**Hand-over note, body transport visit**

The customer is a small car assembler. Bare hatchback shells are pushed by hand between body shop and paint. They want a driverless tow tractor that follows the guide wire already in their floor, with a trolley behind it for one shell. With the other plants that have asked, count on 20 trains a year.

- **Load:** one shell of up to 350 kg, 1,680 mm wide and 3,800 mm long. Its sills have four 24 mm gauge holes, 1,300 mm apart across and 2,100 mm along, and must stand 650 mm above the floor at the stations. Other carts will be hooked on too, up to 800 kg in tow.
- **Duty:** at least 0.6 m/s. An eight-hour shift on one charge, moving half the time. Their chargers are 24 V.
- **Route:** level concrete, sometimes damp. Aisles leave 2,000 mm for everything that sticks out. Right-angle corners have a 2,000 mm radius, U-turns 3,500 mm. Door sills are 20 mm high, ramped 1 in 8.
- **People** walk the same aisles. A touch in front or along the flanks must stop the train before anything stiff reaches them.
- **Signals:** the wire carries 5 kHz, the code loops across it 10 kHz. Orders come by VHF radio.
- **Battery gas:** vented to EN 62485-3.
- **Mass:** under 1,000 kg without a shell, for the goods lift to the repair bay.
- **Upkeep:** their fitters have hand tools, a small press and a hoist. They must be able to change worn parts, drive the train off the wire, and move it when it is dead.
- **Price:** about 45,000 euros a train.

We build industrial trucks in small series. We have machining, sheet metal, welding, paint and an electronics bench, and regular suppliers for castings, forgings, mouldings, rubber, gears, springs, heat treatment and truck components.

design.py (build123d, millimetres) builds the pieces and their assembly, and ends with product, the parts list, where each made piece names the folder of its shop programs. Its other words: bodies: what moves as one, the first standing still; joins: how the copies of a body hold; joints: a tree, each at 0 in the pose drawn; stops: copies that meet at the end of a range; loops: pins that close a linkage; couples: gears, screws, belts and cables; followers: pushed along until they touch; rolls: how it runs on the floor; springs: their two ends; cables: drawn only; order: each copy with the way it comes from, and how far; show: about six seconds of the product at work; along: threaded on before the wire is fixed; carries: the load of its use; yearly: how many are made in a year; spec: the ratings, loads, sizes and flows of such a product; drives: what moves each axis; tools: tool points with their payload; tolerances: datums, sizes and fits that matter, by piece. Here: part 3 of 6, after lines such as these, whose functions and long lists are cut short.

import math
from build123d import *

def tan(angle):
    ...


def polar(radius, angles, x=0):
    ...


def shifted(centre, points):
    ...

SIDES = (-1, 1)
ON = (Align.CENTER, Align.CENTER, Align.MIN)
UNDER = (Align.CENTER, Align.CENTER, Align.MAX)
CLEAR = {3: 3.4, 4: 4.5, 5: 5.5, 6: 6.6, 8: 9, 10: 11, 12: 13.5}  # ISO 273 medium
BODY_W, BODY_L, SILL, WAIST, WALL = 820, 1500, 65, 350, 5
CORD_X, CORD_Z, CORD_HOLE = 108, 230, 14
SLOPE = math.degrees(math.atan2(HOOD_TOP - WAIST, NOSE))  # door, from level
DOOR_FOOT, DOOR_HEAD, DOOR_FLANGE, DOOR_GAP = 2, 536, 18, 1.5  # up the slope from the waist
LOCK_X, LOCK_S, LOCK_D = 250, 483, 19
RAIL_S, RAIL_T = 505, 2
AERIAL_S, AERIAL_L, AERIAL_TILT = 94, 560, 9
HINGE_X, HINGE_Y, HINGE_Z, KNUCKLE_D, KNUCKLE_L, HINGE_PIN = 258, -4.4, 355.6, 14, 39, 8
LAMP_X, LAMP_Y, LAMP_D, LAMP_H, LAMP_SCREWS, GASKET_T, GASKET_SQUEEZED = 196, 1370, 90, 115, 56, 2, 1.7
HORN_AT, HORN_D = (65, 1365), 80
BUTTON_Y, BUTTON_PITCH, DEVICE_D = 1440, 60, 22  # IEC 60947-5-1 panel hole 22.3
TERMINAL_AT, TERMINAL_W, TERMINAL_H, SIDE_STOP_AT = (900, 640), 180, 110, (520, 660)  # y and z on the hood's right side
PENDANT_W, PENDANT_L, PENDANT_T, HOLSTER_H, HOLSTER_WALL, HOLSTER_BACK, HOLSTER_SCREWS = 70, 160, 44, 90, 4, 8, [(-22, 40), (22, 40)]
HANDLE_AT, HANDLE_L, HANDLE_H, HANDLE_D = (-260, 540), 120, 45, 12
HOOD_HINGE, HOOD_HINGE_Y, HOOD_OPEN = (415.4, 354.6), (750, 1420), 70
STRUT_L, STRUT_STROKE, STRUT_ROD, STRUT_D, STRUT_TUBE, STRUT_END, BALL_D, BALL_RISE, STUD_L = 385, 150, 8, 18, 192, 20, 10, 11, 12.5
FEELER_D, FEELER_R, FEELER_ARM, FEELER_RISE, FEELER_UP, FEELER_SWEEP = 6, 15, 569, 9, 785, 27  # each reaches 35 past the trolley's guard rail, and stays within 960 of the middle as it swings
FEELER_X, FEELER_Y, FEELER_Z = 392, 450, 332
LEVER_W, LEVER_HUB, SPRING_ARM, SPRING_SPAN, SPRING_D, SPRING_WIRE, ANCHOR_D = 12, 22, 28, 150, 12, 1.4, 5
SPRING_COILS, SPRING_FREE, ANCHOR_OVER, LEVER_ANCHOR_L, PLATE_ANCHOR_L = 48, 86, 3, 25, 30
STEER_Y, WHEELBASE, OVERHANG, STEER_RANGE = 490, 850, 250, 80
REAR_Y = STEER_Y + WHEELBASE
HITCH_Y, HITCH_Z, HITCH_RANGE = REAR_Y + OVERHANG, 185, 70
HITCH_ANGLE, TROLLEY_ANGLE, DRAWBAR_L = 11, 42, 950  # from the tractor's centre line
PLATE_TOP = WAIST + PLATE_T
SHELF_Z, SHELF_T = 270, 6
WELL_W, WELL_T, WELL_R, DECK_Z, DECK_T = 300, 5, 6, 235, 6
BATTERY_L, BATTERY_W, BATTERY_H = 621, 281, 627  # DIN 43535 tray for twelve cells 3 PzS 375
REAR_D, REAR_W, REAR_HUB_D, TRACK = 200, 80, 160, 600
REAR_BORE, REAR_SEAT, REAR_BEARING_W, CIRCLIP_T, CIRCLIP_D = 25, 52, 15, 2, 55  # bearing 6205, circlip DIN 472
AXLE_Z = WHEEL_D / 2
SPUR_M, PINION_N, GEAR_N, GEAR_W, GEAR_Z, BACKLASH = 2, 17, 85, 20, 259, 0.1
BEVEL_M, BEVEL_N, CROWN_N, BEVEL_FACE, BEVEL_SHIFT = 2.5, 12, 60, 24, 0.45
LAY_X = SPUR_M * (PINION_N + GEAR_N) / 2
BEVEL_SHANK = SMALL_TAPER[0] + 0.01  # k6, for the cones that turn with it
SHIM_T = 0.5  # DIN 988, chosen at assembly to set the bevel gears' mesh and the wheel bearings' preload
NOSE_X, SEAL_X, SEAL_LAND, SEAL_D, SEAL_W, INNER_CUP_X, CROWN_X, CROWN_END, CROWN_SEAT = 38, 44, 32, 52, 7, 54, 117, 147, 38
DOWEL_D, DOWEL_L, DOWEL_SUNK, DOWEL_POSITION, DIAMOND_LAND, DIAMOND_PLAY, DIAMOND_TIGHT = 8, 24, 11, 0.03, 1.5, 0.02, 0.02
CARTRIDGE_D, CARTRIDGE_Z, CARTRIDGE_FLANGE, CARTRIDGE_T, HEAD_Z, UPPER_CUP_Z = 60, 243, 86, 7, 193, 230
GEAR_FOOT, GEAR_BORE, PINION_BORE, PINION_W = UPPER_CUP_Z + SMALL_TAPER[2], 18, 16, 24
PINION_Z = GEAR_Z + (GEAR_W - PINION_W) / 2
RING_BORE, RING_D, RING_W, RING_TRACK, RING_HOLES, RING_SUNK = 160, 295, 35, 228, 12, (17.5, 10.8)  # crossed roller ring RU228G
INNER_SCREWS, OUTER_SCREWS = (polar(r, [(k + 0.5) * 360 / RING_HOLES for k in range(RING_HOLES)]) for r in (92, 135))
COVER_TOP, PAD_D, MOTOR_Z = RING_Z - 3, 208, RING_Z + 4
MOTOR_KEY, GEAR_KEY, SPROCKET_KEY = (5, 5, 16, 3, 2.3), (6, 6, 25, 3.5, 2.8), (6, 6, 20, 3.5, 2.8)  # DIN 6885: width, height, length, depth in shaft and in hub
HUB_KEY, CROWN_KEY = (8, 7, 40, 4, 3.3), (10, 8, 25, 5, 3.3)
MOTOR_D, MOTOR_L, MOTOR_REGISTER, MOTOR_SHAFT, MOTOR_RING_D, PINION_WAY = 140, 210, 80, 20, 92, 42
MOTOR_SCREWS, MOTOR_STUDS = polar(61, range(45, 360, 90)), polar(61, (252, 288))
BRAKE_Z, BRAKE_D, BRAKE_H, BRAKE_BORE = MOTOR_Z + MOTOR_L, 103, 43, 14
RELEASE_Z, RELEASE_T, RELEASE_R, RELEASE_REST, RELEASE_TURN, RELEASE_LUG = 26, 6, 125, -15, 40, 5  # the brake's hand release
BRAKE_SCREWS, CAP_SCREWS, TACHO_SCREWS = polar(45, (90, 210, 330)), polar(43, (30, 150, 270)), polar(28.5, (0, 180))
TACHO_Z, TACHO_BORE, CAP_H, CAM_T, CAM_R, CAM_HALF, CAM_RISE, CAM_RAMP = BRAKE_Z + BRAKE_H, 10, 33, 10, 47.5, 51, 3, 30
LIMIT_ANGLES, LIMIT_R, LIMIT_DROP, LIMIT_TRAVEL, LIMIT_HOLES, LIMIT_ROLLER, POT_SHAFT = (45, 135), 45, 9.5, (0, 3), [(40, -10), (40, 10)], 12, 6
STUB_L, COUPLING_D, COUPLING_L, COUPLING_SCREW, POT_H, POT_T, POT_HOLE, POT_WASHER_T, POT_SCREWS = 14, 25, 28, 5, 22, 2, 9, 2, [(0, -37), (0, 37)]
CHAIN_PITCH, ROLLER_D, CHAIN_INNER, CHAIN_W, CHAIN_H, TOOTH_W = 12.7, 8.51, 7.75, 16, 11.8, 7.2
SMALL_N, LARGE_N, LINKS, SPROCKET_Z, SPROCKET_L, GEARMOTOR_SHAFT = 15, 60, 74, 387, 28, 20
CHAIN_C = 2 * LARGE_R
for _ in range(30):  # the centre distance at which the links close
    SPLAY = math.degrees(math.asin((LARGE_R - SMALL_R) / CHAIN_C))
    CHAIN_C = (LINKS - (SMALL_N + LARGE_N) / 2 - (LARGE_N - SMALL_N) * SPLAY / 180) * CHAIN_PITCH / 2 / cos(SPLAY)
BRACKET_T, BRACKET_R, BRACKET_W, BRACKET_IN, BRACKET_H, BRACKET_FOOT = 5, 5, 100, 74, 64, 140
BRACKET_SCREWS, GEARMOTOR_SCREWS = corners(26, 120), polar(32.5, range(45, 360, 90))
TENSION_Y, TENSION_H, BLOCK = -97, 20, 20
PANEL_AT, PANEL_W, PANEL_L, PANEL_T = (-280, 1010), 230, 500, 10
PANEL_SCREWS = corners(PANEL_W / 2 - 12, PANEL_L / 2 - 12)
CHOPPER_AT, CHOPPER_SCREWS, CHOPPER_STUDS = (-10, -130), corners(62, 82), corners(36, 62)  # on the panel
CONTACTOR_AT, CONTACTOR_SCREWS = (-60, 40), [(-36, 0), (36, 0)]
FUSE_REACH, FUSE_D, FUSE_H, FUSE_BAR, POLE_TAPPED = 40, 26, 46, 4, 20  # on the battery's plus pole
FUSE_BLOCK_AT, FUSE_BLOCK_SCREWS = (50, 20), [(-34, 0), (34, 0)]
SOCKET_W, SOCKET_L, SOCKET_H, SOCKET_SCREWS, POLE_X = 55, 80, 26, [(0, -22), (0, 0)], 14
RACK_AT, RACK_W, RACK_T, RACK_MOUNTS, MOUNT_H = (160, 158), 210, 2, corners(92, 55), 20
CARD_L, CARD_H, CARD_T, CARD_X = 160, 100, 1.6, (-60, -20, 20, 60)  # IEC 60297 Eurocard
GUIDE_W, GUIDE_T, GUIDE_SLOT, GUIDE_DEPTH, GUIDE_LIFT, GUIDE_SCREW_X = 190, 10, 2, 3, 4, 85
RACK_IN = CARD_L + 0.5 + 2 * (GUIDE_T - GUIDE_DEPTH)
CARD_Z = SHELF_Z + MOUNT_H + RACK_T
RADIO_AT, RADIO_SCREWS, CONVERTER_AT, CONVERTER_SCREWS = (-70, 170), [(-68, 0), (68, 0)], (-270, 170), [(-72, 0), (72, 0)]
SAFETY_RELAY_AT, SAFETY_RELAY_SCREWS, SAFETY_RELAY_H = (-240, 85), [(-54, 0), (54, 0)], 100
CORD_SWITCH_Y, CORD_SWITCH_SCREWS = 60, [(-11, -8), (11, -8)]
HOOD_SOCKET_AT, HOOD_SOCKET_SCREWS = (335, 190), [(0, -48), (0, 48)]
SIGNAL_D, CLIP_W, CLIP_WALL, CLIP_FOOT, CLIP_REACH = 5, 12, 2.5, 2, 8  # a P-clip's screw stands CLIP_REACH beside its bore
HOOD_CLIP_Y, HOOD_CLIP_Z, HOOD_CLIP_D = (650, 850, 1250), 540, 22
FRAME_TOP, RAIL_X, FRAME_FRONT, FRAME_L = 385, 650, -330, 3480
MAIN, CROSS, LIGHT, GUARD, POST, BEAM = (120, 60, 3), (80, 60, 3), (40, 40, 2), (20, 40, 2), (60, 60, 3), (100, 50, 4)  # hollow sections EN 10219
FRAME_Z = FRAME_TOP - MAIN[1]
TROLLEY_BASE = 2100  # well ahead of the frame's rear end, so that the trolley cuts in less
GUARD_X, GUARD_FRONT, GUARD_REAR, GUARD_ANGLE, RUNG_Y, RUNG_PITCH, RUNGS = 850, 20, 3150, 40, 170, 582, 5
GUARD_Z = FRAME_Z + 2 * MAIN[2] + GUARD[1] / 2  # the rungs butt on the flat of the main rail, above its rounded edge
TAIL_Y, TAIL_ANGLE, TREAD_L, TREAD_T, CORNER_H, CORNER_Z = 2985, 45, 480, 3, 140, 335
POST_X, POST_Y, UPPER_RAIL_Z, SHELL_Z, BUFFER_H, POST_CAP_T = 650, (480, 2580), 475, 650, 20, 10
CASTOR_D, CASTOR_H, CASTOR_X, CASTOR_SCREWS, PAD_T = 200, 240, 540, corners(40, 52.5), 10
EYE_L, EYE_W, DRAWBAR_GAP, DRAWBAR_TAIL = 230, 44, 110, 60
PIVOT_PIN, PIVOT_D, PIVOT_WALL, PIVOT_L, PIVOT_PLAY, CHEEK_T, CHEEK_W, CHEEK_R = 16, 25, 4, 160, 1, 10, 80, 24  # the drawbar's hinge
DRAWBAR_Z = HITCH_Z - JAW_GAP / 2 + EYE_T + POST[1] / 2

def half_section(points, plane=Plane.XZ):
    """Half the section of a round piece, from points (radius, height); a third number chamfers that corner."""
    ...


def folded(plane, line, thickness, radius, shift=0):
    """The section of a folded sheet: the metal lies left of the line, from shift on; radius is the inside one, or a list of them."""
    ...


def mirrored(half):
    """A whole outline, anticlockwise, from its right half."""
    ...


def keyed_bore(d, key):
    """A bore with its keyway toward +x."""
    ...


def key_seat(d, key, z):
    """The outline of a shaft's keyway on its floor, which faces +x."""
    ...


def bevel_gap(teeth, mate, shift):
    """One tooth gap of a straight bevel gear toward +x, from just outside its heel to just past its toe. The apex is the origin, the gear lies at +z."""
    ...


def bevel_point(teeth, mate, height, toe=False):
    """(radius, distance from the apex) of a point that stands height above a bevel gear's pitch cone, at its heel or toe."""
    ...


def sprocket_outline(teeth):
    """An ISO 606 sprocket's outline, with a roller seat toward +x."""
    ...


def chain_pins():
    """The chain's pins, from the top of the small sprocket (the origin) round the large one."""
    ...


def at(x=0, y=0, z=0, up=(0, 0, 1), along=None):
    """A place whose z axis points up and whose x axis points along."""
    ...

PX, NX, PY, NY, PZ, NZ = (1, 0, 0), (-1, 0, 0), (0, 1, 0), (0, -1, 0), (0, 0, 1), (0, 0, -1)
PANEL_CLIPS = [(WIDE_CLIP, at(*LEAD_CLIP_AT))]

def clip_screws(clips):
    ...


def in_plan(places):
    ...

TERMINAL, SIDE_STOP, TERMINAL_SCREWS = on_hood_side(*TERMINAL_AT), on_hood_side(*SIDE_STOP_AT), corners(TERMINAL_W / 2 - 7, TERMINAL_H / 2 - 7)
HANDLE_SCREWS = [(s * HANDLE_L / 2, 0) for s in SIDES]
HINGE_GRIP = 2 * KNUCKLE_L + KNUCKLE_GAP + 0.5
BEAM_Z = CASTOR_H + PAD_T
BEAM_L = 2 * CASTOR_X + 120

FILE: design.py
# ---------------------------------------------------------------- steering

def make_steering_bracket():
    line = [(-BRACKET_FOOT, 0), (-BRACKET_IN, 0), (-BRACKET_IN, BRACKET_H - BRACKET_T), (BRACKET_IN, BRACKET_H - BRACKET_T), (BRACKET_IN, 0), (BRACKET_FOOT, 0)]
    with BuildPart() as bracket:
        extrude(folded(Plane.YZ, line, BRACKET_T, BRACKET_R), BRACKET_W / 2, both=True)
        Hole(25.2)
        with Locations(GEARMOTOR_SCREWS):
            Hole(CLEAR[6] / 2)
        with BuildSketch():
            with Locations(BRACKET_SCREWS):
                SlotOverall(23, CLEAR[8])  # the chain is tensioned along these
        extrude(amount=BRACKET_T, mode=Mode.SUBTRACT)
    return bracket.part


def tension_block(height, bore):
    with BuildPart() as block:
        Box(BLOCK, BLOCK, height + BLOCK / 2 + 2, align=ON)
        with Locations(at(0, 0, height, PX)):
            Hole(bore / 2)
    return block.part


def make_tension_lug():
    return tension_block(TENSION_H - BRACKET_T, 8)  # M8


def make_tension_anchor():
    return tension_block(TENSION_H, CLEAR[8])


# ---------------------------------------------------------------- power panel and card rack

PANEL_M5 = shifted(CHOPPER_AT, CHOPPER_SCREWS) + shifted(CONTACTOR_AT, CONTACTOR_SCREWS) + shifted(FUSE_BLOCK_AT, FUSE_BLOCK_SCREWS)


def make_power_panel():
    with BuildPart() as panel:
        with BuildSketch():
            RectangleRounded(PANEL_W, PANEL_L, 8)
        extrude(amount=-PANEL_T)
        with Locations(PANEL_SCREWS):
            Hole(CLEAR[6] / 2)
        with Locations(PANEL_M5 + in_plan(clip_screws(PANEL_CLIPS))):
            Hole(2.5)  # M5
    return panel.part


GUIDE_SCREWS = [(s * GUIDE_SCREW_X, 45) for s in SIDES]


def make_rack_tray():
    """Its floor's top is z = 0."""
    out = RACK_IN / 2 + RACK_T
    with BuildPart() as tray:
        extrude(folded(Plane.YZ, [(-out, 70), (-out, -RACK_T), (out, -RACK_T), (out, 70)], RACK_T, 3), RACK_W / 2, both=True)
        with Locations(RACK_MOUNTS):
            Hole(CLEAR[6] / 2)
        with Locations([at(x, 0, z, PY) for x, z in GUIDE_SCREWS]):
            Hole(CLEAR[4] / 2)
    return tray.part


def card_guide_blank():
    with BuildPart() as blank:
        with Locations((0, GUIDE_LIFT)):
            Box(GUIDE_W, CARD_H - GUIDE_LIFT, GUIDE_T, align=(Align.CENTER, Align.MIN, Align.MAX))
    return blank.part


def make_card_guide():
    """The slotted face is z = 0; y is the height above the tray's floor."""
    with BuildPart() as guide:
        add(card_guide_blank())
        with Locations([(x, 0) for x in CARD_X]):
            Box(GUIDE_SLOT, 3 * CARD_H, 2 * GUIDE_DEPTH, mode=Mode.SUBTRACT)
        with Locations(GUIDE_SCREWS):
            Hole(2)  # M4
        with Locations([at(x, CARD_H, -GUIDE_T / 2, PY) for x, _ in GUIDE_SCREWS]):
            Hole(2, 14)  # M4
    return guide.part


def make_card_retainer():
    with BuildPart() as bar:
        with BuildSketch():
            RectangleRounded(GUIDE_W, GUIDE_T + 2, 3)
        extrude(amount=RACK_T)
        with Locations([(x, 0) for x, _ in GUIDE_SCREWS]):
            Hole(CLEAR[4] / 2)
    return bar.part


def eurocard():
    with BuildPart() as card:
        Box(CARD_L, CARD_H, CARD_T, align=ON)
    return card.part


def make_steering_card():
    return eurocard()


def make_stop_card():
    return eurocard()


def make_processor_card():
    return eurocard()


def make_guidance_card():
    return eurocard()


# ---------------------------------------------------------------- bought: fasteners, bearings, seals

HEADS = {3: (5.5, 2.5), 4: (7, 3), 5: (8.5, 4), 6: (10, 5), 8: (13, 6), 10: (16, 8)}  # ISO 4762: head, socket


def make_cap_screw(d, length):
    head, socket = HEADS[d]
    with BuildPart() as screw:
        revolve(half_section([(0, -length), (d / 2, -length, d / 12), (d / 2, 0), (head / 2, 0), (head / 2, d, d / 10), (0, d)]), Axis.Z)
        with BuildSketch(Plane.XY.offset(d)):
            RegularPolygon(socket / 2, 6, major_radius=False)
        extrude(amount=-0.55 * d, mode=Mode.SUBTRACT)
    return screw.part


def make_button_screw(d, length):
    head, height = {4: 7.6, 5: 9.5, 6: 10.5}[d], 0.55 * d
    with BuildPart() as screw:
        revolve(half_section([(0, -length), (d / 2, -length, d / 12), (d / 2, 0), (head / 2, 0), (head / 2, 0.15 * height), (0.42 * head, 0.6 * height), (0.25 * head, height), (0, height)]), Axis.Z)
        with BuildSketch(Plane.XY.offset(height)):
            RegularPolygon(0.32 * d, 6, major_radius=False)
        extrude(amount=-0.6 * height, mode=Mode.SUBTRACT)
    return screw.part


def make_set_screw(d, length):
    with BuildPart() as screw:
        revolve(half_section([(0, -length), (d / 2, -length, d / 8), (d / 2, 0), (0, 0)]), Axis.Z)
        with BuildSketch():
            RegularPolygon(d / 4, 6, major_radius=False)
        extrude(amount=-0.4 * length, mode=Mode.SUBTRACT)
    return screw.part


def make_hex_bolt(d, length, flats, head):
    with BuildPart() as bolt:
        with BuildSketch():
            RegularPolygon(flats / 2, 6, major_radius=False)
        extrude(amount=head)
        revolve(half_section([(0, -length), (d / 2, -length, 0.6), (d / 2, 0), (0, 0)]), Axis.Z)
    return bolt.part


def make_nut(d, flats, height, collar=0):
    with BuildPart() as nut:
        with BuildSketch():
            RegularPolygon(flats / 2, 6, major_radius=False)
        extrude(amount=height)
        if collar:
            revolve(half_section([(0, height), (0.47 * flats, height), (0.4 * flats, height + collar), (0, height + collar)]), Axis.Z)
        Hole(d / 2)
    return nut.part


def make_washer(bore, outside, thickness):
    with BuildPart() as washer:
        Cylinder(outside / 2, thickness, align=ON)
        Hole(bore / 2)
    return washer.part


def make_collar(bore, outside, width, screw, height):
    """With a set screw's hole toward +x."""
    with BuildPart() as collar:
        add(make_washer(bore, outside, width))
        with Locations(at(0, 0, height, PX)):
            Cylinder(screw / 2, outside, align=ON, mode=Mode.SUBTRACT)
    return collar.part


def make_dowel(d, length):
    with BuildPart() as pin:
        revolve(half_section([(0, 0), (d / 2, 0, d / 10), (d / 2, length, d / 10), (0, length)]), Axis.Z)
    return pin.part


def make_diamond_pin():
    """Its head bears only on two lands toward x, across the line to the round dowel."""
    r = (DOWEL_D - DIAMOND_PLAY) / 2
    with BuildPart() as pin:
        add(make_dowel(DOWEL_D + DIAMOND_TIGHT, DOWEL_L))
        with BuildSketch(Plane.XY.offset(DOWEL_SUNK)):
            Circle(r)
            Polygon(*mirrored([(0, -0.75 * r), (r, -DIAMOND_LAND / 2), (r, DIAMOND_LAND / 2), (0, 0.75 * r)]), align=None, mode=Mode.INTERSECT)
        head = extrude(amount=DOWEL_L, mode=Mode.PRIVATE)
        add(head + Cylinder(DOWEL_D, DOWEL_SUNK, align=ON, mode=Mode.PRIVATE), mode=Mode.INTERSECT)
    return pin.part


def make_spring_pin(d, length):
    """ISO 8752, about its middle, as driven: free, it is 0.35 larger than its drilled hole of H12."""
    with BuildPart() as pin:
        Cylinder(d / 2, length)
        Hole(0.3 * d)
        Box(d, 0.15 * d, length, align=(Align.MIN, Align.CENTER, Align.CENTER), mode=Mode.SUBTRACT)
    return pin.part


def make_anchor(length):
    """DIN 1469 pin, with a neck for a spring's hook."""
    r, neck = ANCHOR_D / 2, length - ANCHOR_OVER
    with BuildPart() as pin:
        revolve(half_section([(0, 0), (r, 0, 0.4), (r, neck - 0.8), (r - 0.8, neck - 0.8), (r - 0.8, neck + 0.8), (r, neck + 0.8), (r, length, 0.4), (0, length)]), Axis.Z)
    return pin.part


def make_key(d, key):
    """As it lies in a shaft along z."""
    with BuildPart() as bar:
        extrude(key_seat(d, key, 0), key[1])
    return bar.part


def make_o_ring(bore, cord):
    with BuildPart() as ring:
        Torus((bore + cord) / 2, cord / 2)
    return ring.part


def make_shaft_seal(bore, outside):
    r = outside / 2
    with BuildPart() as seal:
        revolve(half_section([(bore / 2 + 1, 0), (r, 0), (r, SEAL_W, 0.5), (r - 1.5, SEAL_W), (r - 1.5, 1.5), (bore / 2 + 2.5, 1.5), (bore / 2 + 2.5, 6), (bore / 2 + 1, 6), (bore / 2, 4.5)]), Axis.Z)
    return seal.part


def make_taper_cup(bore, outside, width, cone, cup):
    track = outside / 2 - 0.18 * (outside - bore)
    with BuildPart() as ring:
        revolve(half_section([(track, 0), (outside / 2, 0, 1), (outside / 2, cup), (track + cup * tan(13), cup)]), Axis.Z)
    return ring.part


def make_taper_cone(bore, outside, width, cone, cup):
    """The rollers are drawn as one band"""
    track, rib = outside / 2 - 0.18 * (outside - bore) - 0.04, bore / 2 + 0.19 * (outside - bore)
    with BuildPart() as ring:
        revolve(half_section([(bore / 2, width - cone), (bore / 2 + 2.5, width - cone), (track + 2 * tan(13), 2), (track + (cup - 0.5) * tan(13), cup - 0.5), (rib, cup + 1), (rib, width), (bore / 2, width, 1)]), Axis.Z)
    return ring.part


def make_bearing_outer():
    with BuildPart() as ring:
        revolve(half_section([(16.9, 0.3), (22, 0.3), (22, 0), (REAR_SEAT / 2, 0, 0.6), (REAR_SEAT / 2, REAR_BEARING_W, 0.6), (22, REAR_BEARING_W), (22, REAR_BEARING_W - 0.3), (16.9, REAR_BEARING_W - 0.3)]), Axis.Z)
    return ring.part


def make_bearing_inner():
    return make_washer(REAR_BORE, 33.6, REAR_BEARING_W)


def make_circlip():
    with BuildPart() as clip:
        with BuildSketch():
            Circle(CIRCLIP_D / 2)
            with Locations((0.8, 0)):
                Circle(CIRCLIP_D / 2 - 4, mode=Mode.SUBTRACT)
            Rectangle(CIRCLIP_D, 14, align=(Align.MIN, Align.CENTER), mode=Mode.SUBTRACT)
        extrude(amount=CIRCLIP_T)
    return clip.part


def make_e_clip(groove, outside, thickness):
    with BuildPart() as clip:
        with BuildSketch():
            Circle(outside / 2)
            Circle(groove / 2, mode=Mode.SUBTRACT)
            Rectangle(outside, 0.88 * groove, align=(Align.MIN, Align.CENTER), mode=Mode.SUBTRACT)
        extrude(amount=thickness)
    return clip.part


R_CLIP_D = 5  # wire diameter
R_CLIP_L = 97  # length overall
R_CLIP_PIN = 25  # diameter of the pin that the drawn clip sits on

def make_r_clip_clip():
    grip = (R_CLIP_PIN + R_CLIP_D) / 2 + 0.05  # the wire's middle, round the pin
    loop, bend = 2.4 * R_CLIP_D, 2 * R_CLIP_D
    # the bends before and behind the pin have their centres at (-x, y) and (x, y); the loop's is at (back, loop)
    y = 3.2 * R_CLIP_D
    x = math.sqrt((grip + bend) ** 2 - y ** 2)
    back = -x - math.sqrt((bend + loop) ** 2 - (y - loop) ** 2)
    f, g = loop / (loop + bend), grip / (grip + bend)
    tip = R_CLIP_L + back - loop - R_CLIP_D / 2
    with BuildPart() as clip:
        with BuildLine() as wire:
            Line((tip, 0), (back, 0))
            a = TangentArc((back, 0), (back + f * (-x - back), loop + f * (y - loop)), tangent=(-1, 0))
            b = TangentArc(a @ 1, (-g * x, g * y), tangent=a % 1)
            c = TangentArc(b @ 1, (g * x, g * y), tangent=b % 1)
            TangentArc(c @ 1, (x + 0.77 * bend, y - 0.64 * bend), tangent=c % 1)  # the lip
        with BuildSketch(Plane((tip, 0, 0), z_dir=(-1, 0, 0))):
            Circle(R_CLIP_D / 2)
        sweep(path=wire.line)
        chamfer(clip.faces().filter_by(Plane.YZ).sort_by(Axis.X)[-1].edges(), 0.2 * R_CLIP_D)
    return clip.part


def make_plug(head, dipstick=0):
    """An M10 drain plug, or with a tall head a breather."""
    with BuildPart() as plug:
        with BuildSketch():
            RegularPolygon(7, 6, major_radius=False)
        extrude(amount=head)
        Cylinder(5, 10, align=UNDER)
        if dipstick:
            Cylinder(2, dipstick, align=UNDER)
    return plug.part


def make_ball_stud():
    with BuildPart() as stud:
        with BuildSketch():
            RegularPolygon(4, 6, major_radius=False)
        extrude(amount=0.35 * BALL_RISE)
        Cylinder(0.27 * BALL_D, BALL_RISE, align=ON)
        Cylinder(3, STUD_L, align=UNDER)
        with Locations((0, 0, BALL_RISE)):
            Sphere(BALL_D / 2)
    return stud.part


def ball_socket():
    """On a ball stud at the origin, with its shank toward +x."""
    with BuildPart() as socket:
        with Locations((0, 0, BALL_RISE - 0.3 * BALL_D)):
            Cylinder(8, BALL_D, align=ON)
        with Locations(at(0, 0, BALL_RISE, PX)):
            Cylinder(2.9, STRUT_END, align=ON)
        with Locations((0, 0, BALL_RISE)):
            Sphere(BALL_D / 2 + 0.1, mode=Mode.SUBTRACT)
    return socket.part


def make_strut_tube():
    with BuildPart() as strut:
        add(ball_socket())
        with Locations(at(STRUT_END, 0, BALL_RISE, PX)):
            Cylinder(STRUT_D / 2, STRUT_TUBE, align=ON)
            with Locations((0, 0, 6)):
                Cylinder(STRUT_ROD / 2 + 0.1, STRUT_TUBE, align=ON, mode=Mode.SUBTRACT)
    return strut.part


def make_strut_rod():
    with BuildPart() as rod:
        add(ball_socket())
        with Locations(at(STRUT_END, 0, BALL_RISE, PX)):
            Cylinder(STRUT_ROD / 2, STRUT_L - STRUT_STROKE - 2 * STRUT_END - 6, align=ON)
    return rod.part


def make_handle():
    """A bow handle on z = 0."""
    with BuildPart() as handle:
        with BuildLine(Plane.XZ):
            FilletPolyline((-HANDLE_L / 2, 0), (-HANDLE_L / 2, HANDLE_H), (HANDLE_L / 2, HANDLE_H), (HANDLE_L / 2, 0), radius=1.5 * HANDLE_D)
        with BuildSketch(Pos(-HANDLE_L / 2, 0)):
            Circle(HANDLE_D / 2)
        sweep()
        with Locations(HANDLE_SCREWS):
            Cylinder(3, 14, align=ON, mode=Mode.SUBTRACT)
    return handle.part


def make_tyre(outside, bore, width):
    with BuildPart() as tyre:
        revolve(half_section([(bore / 2, -width / 2), (outside / 2, -width / 2, 5), (outside / 2, width / 2, 5), (bore / 2, width / 2)]), Axis.Z)
    return tyre.part


# ---------------------------------------------------------------- bought: drive parts

def ring_track(gap):
    r, half = RING_TRACK / 2 + gap, RING_W / 2
    return [(r, 0), (r, half - 9), (r + 9, half), (r, half + 9), (r, RING_W)]


def make_slewing_outer():
    with BuildPart() as ring:
        revolve(half_section([*ring_track(0.05), (RING_D / 2, RING_W, 1), (RING_D / 2, 0, 1)]), Axis.Z)
        with Locations([at(x, y, 0, NZ) for x, y in OUTER_SCREWS]):
            CounterBoreHole(CLEAR[10] / 2, RING_SUNK[0] / 2, RING_SUNK[1])
    return ring.part


def make_slewing_inner():
    """The crossed rollers are drawn as one ridge"""
    with BuildPart() as ring:
        revolve(half_section([*ring_track(-0.05), (RING_BORE / 2, RING_W, 1), (RING_BORE / 2, 0, 1)]), Axis.Z)
        with Locations([(x, y, RING_W) for x, y in INNER_SCREWS]):
            CounterBoreHole(CLEAR[10] / 2, RING_SUNK[0] / 2, RING_SUNK[1])
    return ring.part


GEAR_KEY_Z, LAY_TOP = GEAR_FOOT + 17, GEAR_Z + GEAR_W + 11


def make_bevel_pinion():
    """With its shank; the cones' apex is the origin."""
    tooth = lambda height, toe=False: bevel_point(BEVEL_N, CROWN_N, BEVEL_M * (height + BEVEL_SHIFT), toe)
    seat, gear, thread, top = HEAD_Z - SHIM_T - AXLE_Z, GEAR_FOOT - 1 - AXLE_Z, GEAR_Z + GEAR_W - 1 - AXLE_Z, LAY_TOP - AXLE_Z
    with BuildPart() as pinion:
        revolve(half_section([(0, tooth(-1.25, True)[1]), tooth(-1.25, True), tooth(0.9, True), tooth(0.9), tooth(-1.4), (tooth(-1.4)[0], seat), (BEVEL_SHANK / 2, seat), (BEVEL_SHANK / 2, gear, 0.5),
                              (GEAR_BORE / 2, gear), (GEAR_BORE / 2, thread, 0.5), (8, thread), (8, top, 1), (0, top)]), Axis.Z)
        with PolarLocations(0, BEVEL_N):
            add(bevel_gap(BEVEL_N, CROWN_N, BEVEL_SHIFT), mode=Mode.SUBTRACT)
        extrude(key_seat(GEAR_BORE, GEAR_KEY, GEAR_KEY_Z - AXLE_Z), 6, mode=Mode.SUBTRACT)
    return pinion.part


def make_crown_wheel():
    tooth = lambda height, toe=False: bevel_point(CROWN_N, BEVEL_N, BEVEL_M * (height - BEVEL_SHIFT), toe)
    face, back, end = CROWN_X - LAY_X, CROWN_X - LAY_X + 14, CROWN_END - LAY_X
    with BuildPart() as wheel:
        revolve(half_section([(0, face), (tooth(0, True)[0] - 2, face), tooth(1, True), tooth(1), tooth(-2), (tooth(-2)[0] - 3, back), (30, back), (24, end), (0, end)]), Axis.Z)
        with PolarLocations(0, CROWN_N, 180 / CROWN_N):
            add(bevel_gap(CROWN_N, BEVEL_N, -BEVEL_SHIFT), mode=Mode.SUBTRACT)
        extrude(keyed_bore(CROWN_SEAT, CROWN_KEY), 2 * end, mode=Mode.SUBTRACT)
    return wheel.part


def make_traction_motor():
    r, journal = MOTOR_D / 2, MOTOR_SHAFT / 2 + 0.05
    with BuildPart() as motor:
        revolve(half_section([(journal, -2.5), (MOTOR_REGISTER / 2, -2.5, 0.5), (MOTOR_REGISTER / 2, 0), (r, 0, 1), (r, 22), (r - 2, 22), (r - 2, MOTOR_L - 50), (r, MOTOR_L - 50), (r, MOTOR_L, 1), (journal, MOTOR_L),
                              (journal, MOTOR_L - 18), (44, MOTOR_L - 18), (44, 18), (journal, 18)]), Axis.Z)
        with Locations([(x, y, MOTOR_L) for x, y in MOTOR_STUDS]):
            Cylinder(7, 8, align=ON)
            Cylinder(3, 18, align=ON)
        with Locations(MOTOR_SCREWS):
            Hole(CLEAR[6] / 2)
        with Locations([(x, y, MOTOR_L) for x, y in BRAKE_SCREWS]):
            Hole(2.5, 14)
    return motor.part


PINION_KEY_Z, BRAKE_KEY_Z = PINION_Z + PINION_W / 2, BRAKE_Z + 11


def make_traction_rotor():
    r, tip, shoulder = MOTOR_SHAFT / 2, PINION_Z + 0.5 - MOTOR_Z, PINION_Z + PINION_W - MOTOR_Z
    with BuildPart() as rotor:
        revolve(half_section([(0, tip), (PINION_BORE / 2, tip, 0.5), (PINION_BORE / 2, shoulder), (r, shoulder, 0.8), (r, 22), (43, 22, 8), (43, 145, 8), (r, 145), (r, 150), (26, 150), (26, 182), (r, 182), (r, MOTOR_L + 1),
                              (BRAKE_BORE / 2, MOTOR_L + 1), (BRAKE_BORE / 2, MOTOR_L + 24, 0.5), (TACHO_BORE / 2, MOTOR_L + 24), (TACHO_BORE / 2, MOTOR_L + BRAKE_H + 22, 0.5), (0, MOTOR_L + BRAKE_H + 22)]), Axis.Z)
        extrude(key_seat(PINION_BORE, MOTOR_KEY, PINION_KEY_Z - MOTOR_Z), 5, mode=Mode.SUBTRACT)
        extrude(key_seat(BRAKE_BORE, MOTOR_KEY, BRAKE_KEY_Z - MOTOR_Z), 5, mode=Mode.SUBTRACT)
        with Locations((0, 0, tip)):
            Cylinder(2.5, 14, align=ON, mode=Mode.SUBTRACT)
    return rotor.part


def sector(radius, start, end):
    with BuildSketch() as slice_:
        Circle(radius)
        Polygon((0, 0), *polar(2 * radius, (start, end)), align=None, mode=Mode.INTERSECT)
    return slice_.sketch


def make_brake():
    """Magnet body and armature plate, on three sleeves; the release ring runs in its groove."""
    r, low, high = BRAKE_D / 2, RELEASE_Z - 0.1, RELEASE_Z + RELEASE_T + 0.1
    with BuildPart() as brake:
        revolve(half_section([(14, 8.1), (r, 8.1), (r, 14), (r - 2, 14), (r - 2, 15), (r, 15), (r, low), (r - 2.6, low), (r - 2.6, high), (r, high), (r, BRAKE_H, 1), (9, BRAKE_H), (9, 21.2), (14, 21.2)]), Axis.Z)
        with BuildSketch(Plane.XY.offset(low)):
            add(sector(r, RELEASE_REST - RELEASE_LUG, RELEASE_REST + RELEASE_TURN + RELEASE_LUG))
            Circle(r - 7, mode=Mode.SUBTRACT)
        extrude(amount=high - low, mode=Mode.SUBTRACT)
        with Locations(BRAKE_SCREWS):
            Cylinder(4.5, 9, align=ON)
        with Locations([(x, y, BRAKE_H) for x, y in BRAKE_SCREWS]):
            CounterBoreHole(CLEAR[5] / 2, 4.6, 6)
        with Locations([(x, y, BRAKE_H) for x, y in CAP_SCREWS]):
            Hole(2, 10)
        with Locations([(x, y, BRAKE_H) for x, y in TACHO_SCREWS]):
            Hole(1.5, 9)
    return brake.part


def make_brake_lever():
    """Turned by hand, its ring lifts the armature plate and stays there. The ramps and detents inside aren't drawn"""
    r = BRAKE_D / 2
    with BuildPart() as lever:
        with BuildSketch():
            Circle(r + 4)
            SlotCenterPoint((RELEASE_R / 2, 0), (RELEASE_R - 8, 0), 16)
            Circle(r - 2.5, mode=Mode.SUBTRACT)
            add(sector(r, -RELEASE_LUG, RELEASE_LUG))
            Circle(r - 6.5, mode=Mode.SUBTRACT)
        extrude(amount=RELEASE_T)
        with Locations((RELEASE_R - 8, 0)):
            Cylinder(8, 35, align=ON)
    return lever.part


def make_brake_disc():
    with BuildPart() as disc:
        revolve(half_section([(0, 1), (30, 1), (30, 0.1), (38.5, 0.1), (38.5, 8), (13, 8), (13, 21), (0, 21)]), Axis.Z)
        extrude(keyed_bore(BRAKE_BORE, MOTOR_KEY), 25, mode=Mode.SUBTRACT)
    return disc.part


def make_tachometer():
    with BuildPart() as case:
        revolve(half_section([(8.05, 0), (24, 0), (24, 14, 1), (8.05, 14)]), Axis.Z)
        with BuildSketch():
            SlotOverall(64, 9)
            Circle(20, mode=Mode.SUBTRACT)
        extrude(amount=2)
        with Locations(TACHO_SCREWS):
            Hole(CLEAR[3] / 2)
    return case.part


def make_large_sprocket():
    """A plate sprocket, finish bored and drilled."""
    with BuildPart() as sprocket:
        extrude(sprocket_outline(LARGE_N).rotate(Axis.Z, LARGE_PHASE), TOOTH_W)
        Hole(RING_BORE / 2)
        with Locations(INNER_SCREWS):
            Hole(CLEAR[10] / 2)
    return sprocket.part


def make_small_sprocket():
    with BuildPart() as sprocket:
        extrude(sprocket_outline(SMALL_N).rotate(Axis.Z, 90 + SPLAY), TOOTH_W)
        Cylinder(22.5, SPROCKET_L, align=ON)
        extrude(keyed_bore(GEARMOTOR_SHAFT, SPROCKET_KEY), SPROCKET_L, mode=Mode.SUBTRACT)
        with Locations(at(0, 0, 19, NX)):
            Cylinder(3, 25, align=ON, mode=Mode.SUBTRACT)
    return sprocket.part


LARGE_PHASE = math.degrees(math.atan2(chain_pins()[LINKS // 2].Y, chain_pins()[LINKS // 2].X - CHAIN_C))


def make_chain():
    """The plates of each side are drawn as one band"""
    pins, plate = chain_pins(), (CHAIN_W - CHAIN_INNER) / 2
    with BuildPart() as chain:
        with BuildSketch(Plane.XY.offset(CHAIN_INNER / 2), Plane.XY.offset(-CHAIN_W / 2)):
            with Locations(pins):
                Circle(CHAIN_H / 2)
            with Locations([Location((p + q) / 2, math.degrees(math.atan2(q.Y - p.Y, q.X - p.X))) for p, q in zip(pins, pins[1:] + pins[:1])]):
                Rectangle(CHAIN_PITCH / 2, 8)
        extrude(amount=plate)
        with Locations(pins):
            Cylinder(ROLLER_D / 2, CHAIN_INNER)
    return chain.part


def make_gearmotor():
    """Its face is z = 0, the shaft points down."""
    bore = GEARMOTOR_SHAFT / 2 + 0.05
    with BuildPart() as motor:
        revolve(half_section([(bore, -4), (25, -4, 0.5), (25, 0), (40.5, 0, 1), (40.5, 105, 1), (36, 105), (36, 112), (40, 112, 1), (40, 245, 3), (0, 245), (0, 30.1), (15.1, 30.1), (15.1, 19.9), (bore, 19.9)]), Axis.Z)
        with Locations((0, 40, 220)):
            Box(30, 16, 30)  # terminal box
        with Locations(GEARMOTOR_SCREWS):
            Cylinder(3, 14, align=ON, mode=Mode.SUBTRACT)
    return motor.part


GEARMOTOR_Z = PLATE_TOP + BRACKET_H
SPROCKET_KEY_Z = SPROCKET_Z + SPROCKET_L / 2


def make_gearmotor_shaft():
    r = GEARMOTOR_SHAFT / 2
    with BuildPart() as shaft:
        revolve(half_section([(0, SPROCKET_Z - GEARMOTOR_Z), (r, SPROCKET_Z - GEARMOTOR_Z, 1), (r, 20), (15, 20), (15, 30), (0, 30)]), Axis.Z)
        extrude(key_seat(GEARMOTOR_SHAFT, SPROCKET_KEY, SPROCKET_KEY_Z - GEARMOTOR_Z), 6, mode=Mode.SUBTRACT)
    return shaft.part


CASTOR_PLATE = 6


def make_castor_fork():
    """The wheel's centre is the origin."""
    top = CASTOR_H - CASTOR_D / 2
    with BuildPart() as fork:
        with BuildSketch(Plane.YZ.offset(30), Plane.YZ.offset(-35)) as leg:
            Polygon(*mirrored([(24, -24), (42, top)]), align=None)
            fillet(leg.vertices().group_by(Axis.Y)[0], 18)
        extrude(amount=5)
        with Locations((0, 0, top)):
            Box(110, 140, CASTOR_PLATE, align=UNDER)
        Cylinder(12.5, 70, rotation=(0, 90, 0))
        with BuildSketch(Plane.YZ.offset(35), Plane.YZ.offset(-45)):
            RegularPolygon(12, 6, major_radius=False)
        extrude(amount=10)
        with Locations(CASTOR_SCREWS):
            Hole(CLEAR[10] / 2)
    return fork.part


def make_castor_wheel():
    half = [(12.55, 29.8), (28, 29.8), (30, 8), (74, 8), (78, 25), (CASTOR_D / 2, 25, 4)]
    with BuildPart() as wheel:
        revolve(half_section([(p[0], -p[1], *p[2:]) for p in half] + half[::-1]), Axis.Z)
    return wheel.part


def make_buffer(d, height, stud, length, tapped):
    """A rubber mount with a stud under it, and a tapped hole on top."""
    with BuildPart() as mount:
        revolve(half_section([(0, -length), (stud / 2, -length, 0.5), (stud / 2, 0), (d / 2, 0), (d / 2, height, 1), (0, height)]), Axis.Z)
        with Locations((0, 0, height)):
            Hole(stud / 2, tapped)
    return mount.part


# ---------------------------------------------------------------- bought: electrics and fittings

def make_battery():
    rim = POLE_Z - 30
    with BuildPart() as battery:
        Box(BATTERY_W, BATTERY_L, BATTERY_H, align=ON)
        with Locations((0, 0, rim)):
            Box(BATTERY_W - 8, BATTERY_L - 8, 50, align=ON, mode=Mode.SUBTRACT)
            with Locations(BATTERY_CELLS):
                Box(63, 196, 10, align=ON)
                Cylinder(15, 26, align=ON)  # vent plugs
            with Locations(BATTERY_LINKS):
                Box(88, 20, 24, align=ON)
            with Locations((97.5, -100), (-97.5, 100)):
                Box(20, 130, 24, align=ON)  # links between the rows
            with Locations(BATTERY_POLES):
                Cylinder(11, 30, align=ON)
        with Locations(at(0, 0, BATTERY_H - 24, PY)):
            Hole(12)  # lifting eyes
        with Locations((*BATTERY_POLES[1], POLE_Z)):
            Hole(5, POLE_TAPPED)  # M10
    return battery.part


BATTERY_CELLS = [(65 * (i - 1.5), 200 * j) for i in range(4) for j in (-1, 0, 1)]
BATTERY_LINKS = [(x, 200 * j + y) for j in (-1, 0, 1) for x, y in ((-65, 55), (0, -55), (65, 55))]
BATTERY_POLES, POLE_Z = [(-97.5, -255), (97.5, 255)], BATTERY_H - 15


def boxed(width, length, height, foot, screws, base=4):
    """A unit's case on a foot plate (width, length) with holes for M5."""
    with BuildPart() as unit:
        with BuildSketch():
            RectangleRounded(*foot, 4)
        extrude(amount=base)
        with BuildSketch():
            RectangleRounded(width, length, 4)
        extrude(amount=height)
        with Locations(screws):
            Hole(CLEAR[5] / 2)
    return unit.part


CHOPPER_H, CONTACTOR_H, STUD_H = 65, 80, 16
CONTACTOR_STUDS = [(0, -16), (0, 16)]


def make_chopper():
    with BuildPart() as chopper:
        add(boxed(108, 176, CHOPPER_H, (138, 180), CHOPPER_SCREWS))
        with Locations((0, 0, CHOPPER_H)):
            Box(40, 20, 10, align=ON)  # control plug
            with Locations(CHOPPER_STUDS):
                Cylinder(7, STUD_H, align=ON)
    return chopper.part


def make_contactor():
    with BuildPart() as contactor:
        add(boxed(54, 62, CONTACTOR_H, (86, 40), CONTACTOR_SCREWS))
        with Locations([(x, y, CONTACTOR_H) for x, y in CONTACTOR_STUDS]):
            Cylinder(7, STUD_H, align=ON)
    return contactor.part


def make_main_fuse():
    """Its bar is bolted on the pole, which is the origin; the fuse and the lead's stud stand under an insulating cap."""
    with BuildPart() as fuse:
        with BuildSketch():
            SlotCenterPoint((-FUSE_REACH / 2, 0), (0, 0), 22)
        extrude(amount=FUSE_BAR)
        with Locations((-FUSE_REACH, 0)):
            Cylinder(FUSE_D / 2, FUSE_H, align=ON)
        Hole(CLEAR[10] / 2)
    return fuse.part


def make_fuse_block():
    return boxed(52, 70, 30, (82, 30), FUSE_BLOCK_SCREWS)


def make_radio():
    return boxed(120, 100, 45, (150, 60), RADIO_SCREWS)


def make_converter():
    return boxed(128, 98, 38, (158, 60), CONVERTER_SCREWS)


def make_safety_relay():
    """On a length of rail, which is drawn as its foot"""
    return boxed(88, 45, SAFETY_RELAY_H, (122, 35), SAFETY_RELAY_SCREWS)


def make_battery_socket():
    with BuildPart() as socket:
        Box(SOCKET_W, SOCKET_L, SOCKET_H, align=ON)
        with Locations((0, SOCKET_L / 2, SOCKET_H / 2)):
            Box(47, 56, 18, mode=Mode.SUBTRACT)
        with Locations(SOCKET_SCREWS):
            Hole(CLEAR[5] / 2)
    return socket.part


def make_battery_plug():
    with BuildPart() as plug:
        with Locations((0, SOCKET_L / 2 + 26, 0.5)):
            Box(SOCKET_W, 52, SOCKET_H - 1, align=ON)
        with Locations((0, SOCKET_L / 2, SOCKET_H / 2)):
            Box(47, 54, 18)
    return plug.part


def make_hood_socket():
    return boxed(36, 76, 28, (36, 110), HOOD_SOCKET_SCREWS)


def make_hood_plug():
    with BuildPart() as plug:
        with BuildSketch(Plane.XY.offset(28)):
            RectangleRounded(36, 76, 4)
        extrude(amount=45)
        Cylinder(12, 90, align=ON)
        Box(40, 80, 28, align=ON, mode=Mode.SUBTRACT)
    return plug.part


def make_cord_switch():
    """Hangs from z = 0; the cord pulls its eye toward -y."""
    drop = SHELF_Z - SHELF_T - CORD_Z
    with BuildPart() as switch:
        with Locations((0, 20, 0)):
            Box(38, 80, drop + 18, align=UNDER)
        with Locations(at(0, -20, -drop, NY)):
            Cylinder(5, 14, align=ON)
        with Locations((0, -40, -drop)):
            Cylinder(8, 3)
            Hole(4.5)
        with Locations(CORD_SWITCH_SCREWS):
            Hole(2.5, 12)
    return switch.part


def make_limit_switch(travel):
    """Hangs from z = 0, with its roller's front at the origin; travel: how far the plunger can go out and in from there."""
    with BuildPart() as switch:
        with Locations((22, 0, 0)):
            Box(50, 31, 16, align=(Align.MIN, Align.CENTER, Align.MAX))
        with Locations(at(0, 0, -LIMIT_DROP, PX)):
            Cylinder(4.05, 32, align=ON, mode=Mode.SUBTRACT)
        with Locations((32 + travel[0], 0, -LIMIT_DROP)):
            Box(4 + travel[1] - travel[0], 10.1, 10.1, align=(Align.MIN, Align.CENTER, Align.CENTER), mode=Mode.SUBTRACT)
        with Locations(LIMIT_HOLES):
            Hole(2, 12)
    return switch.part


def make_limit_plunger():
    with BuildPart() as plunger:
        with Locations((LIMIT_ROLLER / 2, 0, -LIMIT_DROP)):
            Cylinder(LIMIT_ROLLER / 2, 5)
            with Locations(at(up=PX)):
                Cylinder(4, 26, align=ON)
        with Locations((32, 0, -LIMIT_DROP)):
            Box(4, 10, 10, align=(Align.MIN, Align.CENTER, Align.CENTER))
    return plunger.part


def make_potentiometer():
    with BuildPart() as pot:
        revolve(half_section([(3.05, -8.5), (5, -8.5), (5, 0), (18, 0), (18, 26, 1), (0, 26), (0, 8.1), (5.1, 8.1), (5.1, 3.9), (3.05, 3.9)]), Axis.Z)
    return pot.part


def make_pot_shaft():
    with BuildPart() as shaft:
        revolve(half_section([(0, -23), (POT_SHAFT / 2, -23, 0.5), (POT_SHAFT / 2, 4), (5, 4), (5, 8), (0, 8)]), Axis.Z)
    return shaft.part


COUPLING_SCREWS = (COUPLING_SCREW, COUPLING_L - COUPLING_SCREW)


def make_coupling():
    """Two hubs, with the set screws' holes toward +x. The disc that slides between them is drawn fast to both"""
    r, hub = COUPLING_D / 2, 2 * COUPLING_SCREW
    with BuildPart() as coupling:
        revolve(half_section([(POT_SHAFT / 2, 0), (r, 0, 0.5), (r, hub), (r - 0.5, hub), (r - 0.5, COUPLING_L - hub), (r, COUPLING_L - hub), (r, COUPLING_L, 0.5), (POT_SHAFT / 2, COUPLING_L)]), Axis.Z)
        with Locations([at(0, 0, z, PX) for z in COUPLING_SCREWS]):
            Cylinder(2, COUPLING_D, align=ON, mode=Mode.SUBTRACT)
    return coupling.part


def panel_device(head):
    """A 22 mm device: its head above the panel's face, its threaded body and contacts below."""
    r = DEVICE_D / 2
    with BuildPart() as device:
        revolve(half_section([(0, -40), (r - 1, -40), (r - 1, -14), (r, -14), (r, 0), *head]), Axis.Z)
    return device.part


def make_push_button():
    return panel_device([(15, 0), (15, 11, 1), (12, 11), (12, 13, 1), (0, 13)])


def make_stop_button():
    return panel_device([(15, 0), (15, 10), (11, 10), (11, 22), (20, 22), (20, 31, 4), (0, 33)])


def make_key_switch():
    with BuildPart() as switch:
        add(panel_device([(15, 0), (15, 12, 1), (0, 12)]))
        with Locations(at(0, 0, 21, PY)):
            Cylinder(11, 2.5)
    return switch.part


def make_horn():
    return panel_device([(HORN_D / 2, 0), (HORN_D / 2, 7, 3), (26, 7), (24, 5), (0, 5)])


PENDANT_PLUG_D, PENDANT_LEAD_Z = 26, HOLSTER_BACK + PENDANT_T / 2


def pendant_insert():
    """The connector's keyed insert, at the socket's mouth."""
    with BuildSketch(Plane.XY.offset(10)) as insert:
        Circle(8)
        with Locations((0, 8)):
            Rectangle(3, 4, mode=Mode.SUBTRACT)
    return insert.sketch


def make_pendant_socket():
    with BuildPart() as socket:
        add(panel_device([(15, 0), (15, 10, 1), (0, 10)]))
        extrude(pendant_insert(), -9, mode=Mode.SUBTRACT)
    return socket.part


def make_pendant_plug():
    """An angled plug; its lead leaves toward -y."""
    with BuildPart() as plug:
        revolve(half_section([(0, 10), (PENDANT_PLUG_D / 2, 10), (PENDANT_PLUG_D / 2, 42, 3), (0, 42)]), Axis.Z)
        extrude(pendant_insert(), -8)
        with Locations(at(0, 0, PENDANT_LEAD_Z, NY)):
            Cylinder(7, PENDANT_PLUG_D, align=ON)
    return plug.part


def make_pendant():
    """Its back is z = 0, its foot y = 0."""
    with BuildPart() as pendant:
        Box(PENDANT_W, PENDANT_L, PENDANT_T, align=(Align.CENTER, Align.MIN, Align.MIN))
        fillet(pendant.edges().filter_by(Axis.Y), 8)
        with Locations((0, PENDANT_L - 35, PENDANT_T)):
            with GridLocations(28, 0, 2, 1):
                Box(16, 34, 8)  # rockers: ahead and back, left and right
        with Locations((PENDANT_W / 2, PENDANT_L - 35, PENDANT_T / 2)):
            Box(10, 50, 18)  # enabling switch
        with Locations(at(0, PENDANT_L, PENDANT_T / 2, PY)):
            Cylinder(8, 14, align=ON)  # gland
    return pendant.part


def make_holster():
    """Lies on z = 0, open toward +y."""
    lying = (Align.CENTER, Align.MIN, Align.MIN)
    with BuildPart() as holster:
        Box(PENDANT_W + 2 * HOLSTER_WALL + 1, HOLSTER_H, HOLSTER_BACK + PENDANT_T + HOLSTER_WALL + 1, align=lying)
        fillet(holster.edges().filter_by(Axis.Y).group_by(Axis.Z)[-1], HOLSTER_WALL)
        with Locations((0, HOLSTER_WALL, HOLSTER_BACK)):
            Box(PENDANT_W + 1, HOLSTER_H, PENDANT_T + 1, align=lying, mode=Mode.SUBTRACT)
        with Locations(HOLSTER_SCREWS):
            Hole(2, HOLSTER_BACK)
    return holster.part


LAMP_BASE_H = 30


def make_lamp_base():
    with BuildPart() as base:
        revolve(half_section([(0, 0), (LAMP_D / 2, 0), (LAMP_D / 2 - 2, LAMP_BASE_H), (14, LAMP_BASE_H), (9, 50), (15, 62), (15, 80, 8), (0, 80)]), Axis.Z)
        with GridLocations(LAMP_SCREWS, 0, 2, 1):
            Cylinder(2.5, 12, align=ON, mode=Mode.SUBTRACT)
    return base.part


def make_lamp_lens():
    r = LAMP_D / 2 - 4
    with BuildPart() as lens:
        with BuildSketch(Plane.XZ) as section:
            Polygon((r - 3, LAMP_BASE_H), (r, LAMP_BASE_H), (r - 4, LAMP_H), (0, LAMP_H), (0, LAMP_H - 3), (r - 7, LAMP_H - 3), align=None)
            fillet(section.vertices().filter_by(lambda v: v.X > 1 and v.Y > LAMP_H - 4), 20)
        revolve(axis=Axis.Z)
    return lens.part


def make_terminal():
    """Keypad and display; the panel's face is z = 0."""
    with BuildPart() as terminal:
        with BuildSketch():
            RectangleRounded(TERMINAL_W, TERMINAL_H, 5)
        extrude(amount=8)
        with BuildSketch():
            RectangleRounded(TERMINAL_W - 30, TERMINAL_H - 30, 3)
        extrude(amount=-35)
        with Locations((-38, 15, 8)):
            Box(72, 26, 4, mode=Mode.SUBTRACT)
        with Locations((42, 0, 8)):
            with GridLocations(17, 19, 4, 4):
                Box(13, 14, 4)
        with Locations(TERMINAL_SCREWS):
            Cylinder(2, 7, align=ON, mode=Mode.SUBTRACT)
    return terminal.part


def make_aerial():
    with BuildPart() as aerial:
        revolve(half_section([(0, -12), (5, -12), (5, 0), (11, 0), (9, 10), (5, 16), (0, 16)]), Axis.Z)
        with Locations(Pos(0, 0, 10) * Rot(-AERIAL_TILT, 0, 0)):
            Cylinder(3.5, 30, align=ON)
            Cylinder(1.5, AERIAL_L - 14, align=ON)
            with Locations((0, 0, AERIAL_L - 14)):
                Sphere(4)
    return aerial.part


def make_lock_barrel():
    with BuildPart() as barrel:
        revolve(half_section([(6.05, 0.5 - DOOR_FLANGE), (LOCK_D / 2, 0.5 - DOOR_FLANGE), (LOCK_D / 2, 0), (16, 0), (16, 5, 2), (8.05, 5), (8.05, 1), (6.05, 1)]), Axis.Z)
    return barrel.part


TONGUE_Z, TONGUE_T = -DOOR_FLANGE - RAIL_T, 3


def make_lock_plug():
    with BuildPart() as plug:
        revolve(half_section([(0, TONGUE_Z), (6, TONGUE_Z), (6, 1.05), (8, 1.05), (8, 5, 0.5), (0, 5)]), Axis.Z)
        with Locations((0, 0, TONGUE_Z)):
            Box(8, 8, 2 * TONGUE_T - 0.4)
        with Locations((0, 0, 5)):
            Box(2, 10, 8, mode=Mode.SUBTRACT)
        with Locations((0, 0, TONGUE_Z - TONGUE_T)):
            Cylinder(2.5, 12, align=ON, mode=Mode.SUBTRACT)
    return plug.part


def make_lock_tongue():
    with BuildPart() as tongue:
        with BuildSketch(Plane.XY.offset(TONGUE_Z)):
            SlotCenterPoint((0, 17), (0, 0), 19)
            Rectangle(8, 8, mode=Mode.SUBTRACT)
        extrude(amount=-TONGUE_T)
    return tongue.part


def make_eye_nut():
    with BuildPart() as nut:
        Cylinder(9, 10, align=ON)
        with Locations(at(0, 0, 20, PX)):
            Torus(11, 3)
        Cylinder(3, 10, align=ON, mode=Mode.SUBTRACT)
    return nut.part


def make_bush(bore, outside):
    """Its four barbed fingers snap through a wall."""
    r = outside / 2 - 0.05
    with BuildPart() as bush:
        revolve(half_section([(bore / 2, -1.5, 0.5), (1.4 * r, -1.5, 0.5), (1.4 * r, 0), (r, 0), (r, WALL + 0.1), (r + 0.4, WALL + 0.1), (r - 0.3, WALL + 3), (r - 1, WALL + 3), (r - 1, 1), (bore / 2, 0)]), Axis.Z)
        with PolarLocations(0, 2, angular_range=180):
            Box(2 * outside, outside / 6, WALL + 3, align=ON, mode=Mode.SUBTRACT)
    return bush.part


def make_tube_plug(size):
    """Its ribs are drawn as one band"""
    width, height, wall = size
    with BuildPart() as plug:
        with BuildSketch():
            RectangleRounded(width, height, 2 * wall)
        extrude(amount=-3)
        with BuildSketch():
            RectangleRounded(width - 2 * wall + 0.08, height - 2 * wall + 0.08, wall)
            RectangleRounded(width - 2 * wall - 5, height - 2 * wall - 5, wall, mode=Mode.SUBTRACT)
        extrude(amount=15)
    return plug.part


def make_tip_cap():
    with BuildPart() as cap:
        revolve(half_section([(FEELER_D / 2 - 0.1, -14), (4.5, -14), (4.5, 3, 2), (0, 3), (0, 0), (FEELER_D / 2 - 0.1, 0)]), Axis.Z)
    return cap.part


def make_p_clip(bore):
    """Stands on z = 0; the loom runs along y, over the origin."""
    r, reach = bore / 2 + CLIP_WALL, bore / 2 + CLIP_REACH
    with BuildPart() as clip:
        with BuildSketch(Plane.XZ):
            Rectangle(reach + CLIP_W / 2, CLIP_FOOT, align=(Align.MAX, Align.MIN))
            with Locations((0, r)):
                Circle(r)
                Circle(bore / 2, mode=Mode.SUBTRACT)
        extrude(amount=CLIP_W / 2, both=True)
        with Locations((-reach, 0)):
            Hole(CLEAR[5] / 2)
    return clip.part


HOOD_CLIP_H = HOOD_CLIP_D / 2 + 3


def make_hood_clip():
    """Sticks on z = 0; the loom runs along y."""
    with BuildPart() as clip:
        with BuildSketch(Plane.XZ):
            Rectangle(30, 2, align=(Align.CENTER, Align.MIN))
            with Locations((0, HOOD_CLIP_H)):
                Circle(HOOD_CLIP_D / 2 + 1.5)
                Circle(HOOD_CLIP_D / 2, mode=Mode.SUBTRACT)
        extrude(amount=12, both=True)
    return clip.part


# ---------------------------------------------------------------- places

DOOR = Pos(0, 0, WAIST) * Rot(SLOPE, 0, 0)
UNIT = Pos(0, STEER_Y, 0)
LAY = UNIT * Pos(LAY_X, 0, 0)
SHAFT = UNIT * at(0, 0, AXLE_Z, PX)
BRACKET = UNIT * Pos(-CHAIN_C, 0, PLATE_TOP)
PANEL = Pos(*PANEL_AT, DECK_Z + PANEL_T)
RACK = Pos(*RACK_AT, CARD_Z)
BOGIE = Pos(0, HITCH_Y, 0) * Rot(0, 0, -HITCH_ANGLE) * Pos(0, DRAWBAR_L, 0)
TROLLEY = BOGIE * Rot(0, 0, HITCH_ANGLE - TROLLEY_ANGLE)
FEELERS = [Pos(s * FEELER_X, FEELER_Y, 0) for s in SIDES]
RODS = [place * Pos(0, 0, FEELER_Z) * Rot(0, 0, 90 - s * (90 + FEELER_SWEEP)) for s, place in zip(SIDES, FEELERS)]
FORKS = [Pos(s * TRACK / 2, REAR_Y, REAR_D / 2) for s in SIDES]
AXLES = [fork * at(up=(-s, 0, 0)) for s, fork in zip(SIDES, FORKS)]
CASTORS = [base * Pos(s * CASTOR_X, y, 0) for base, y in ((BOGIE, 0), (TROLLEY, TROLLEY_BASE)) for s in SIDES]

POSTS = [TROLLEY * Pos(s * POST_X, y, FRAME_TOP) for y in POST_Y for s in SIDES]
MAIN_RAILS = [TROLLEY * at(s * RAIL_X, FRAME_FRONT, FRAME_Z + MAIN[1] / 2, PY) for s in SIDES]
GUARD_RAILS = [TROLLEY * at(s * GUARD_X, GUARD_FRONT, GUARD_Z, PY, (s, 0, 0)) for s in SIDES]
DRAWBAR, AXLE_BEAM = BOGIE * at(0, DRAWBAR_GAP - DRAWBAR_L, DRAWBAR_Z, PY), BOGIE * at(-BEAM_L / 2, 0, BEAM_Z + BEAM[1] / 2, PX, PY)
PIVOT, CHEEK_IN = BOGIE * at(0, 0, DRAWBAR_Z, PX, PY), (PIVOT_L + PIVOT_PLAY) / 2
CORNER_POSTS = [TROLLEY * Pos(s * (RAIL_X + (MAIN[0] + POST[0]) / 2), FRAME_FRONT + POST[1] / 2, CORNER_Z) for s in SIDES]
FLIP = Rot(180, 0, 0)


def both_ends(place, length):
    return [place, place * Pos(0, 0, length) * FLIP]


def handed(side, place, height):
    """A flat piece on the right side as it is, on the left turned over."""
    return place if side > 0 else place * Pos(0, 0, height) * Rot(0, 180, 0)


def over(place, points, z=0, flip=False):
    """Places at points of a place's xy plane, lifted by z."""
    return [place * Pos(x, y, z) * (FLIP if flip else Pos()) for x, y in points]


FLOOR = Pos()
HINGES = [at(s * (HINGE_X + HINGE_GRIP / 2), HINGE_Y, HINGE_Z, (-s, 0, 0)) for s in SIDES]
HOOD_HINGES = [at(HOOD_HINGE[0], y - KNUCKLE_L, HOOD_HINGE[1], PY) for y in HOOD_HINGE_Y]
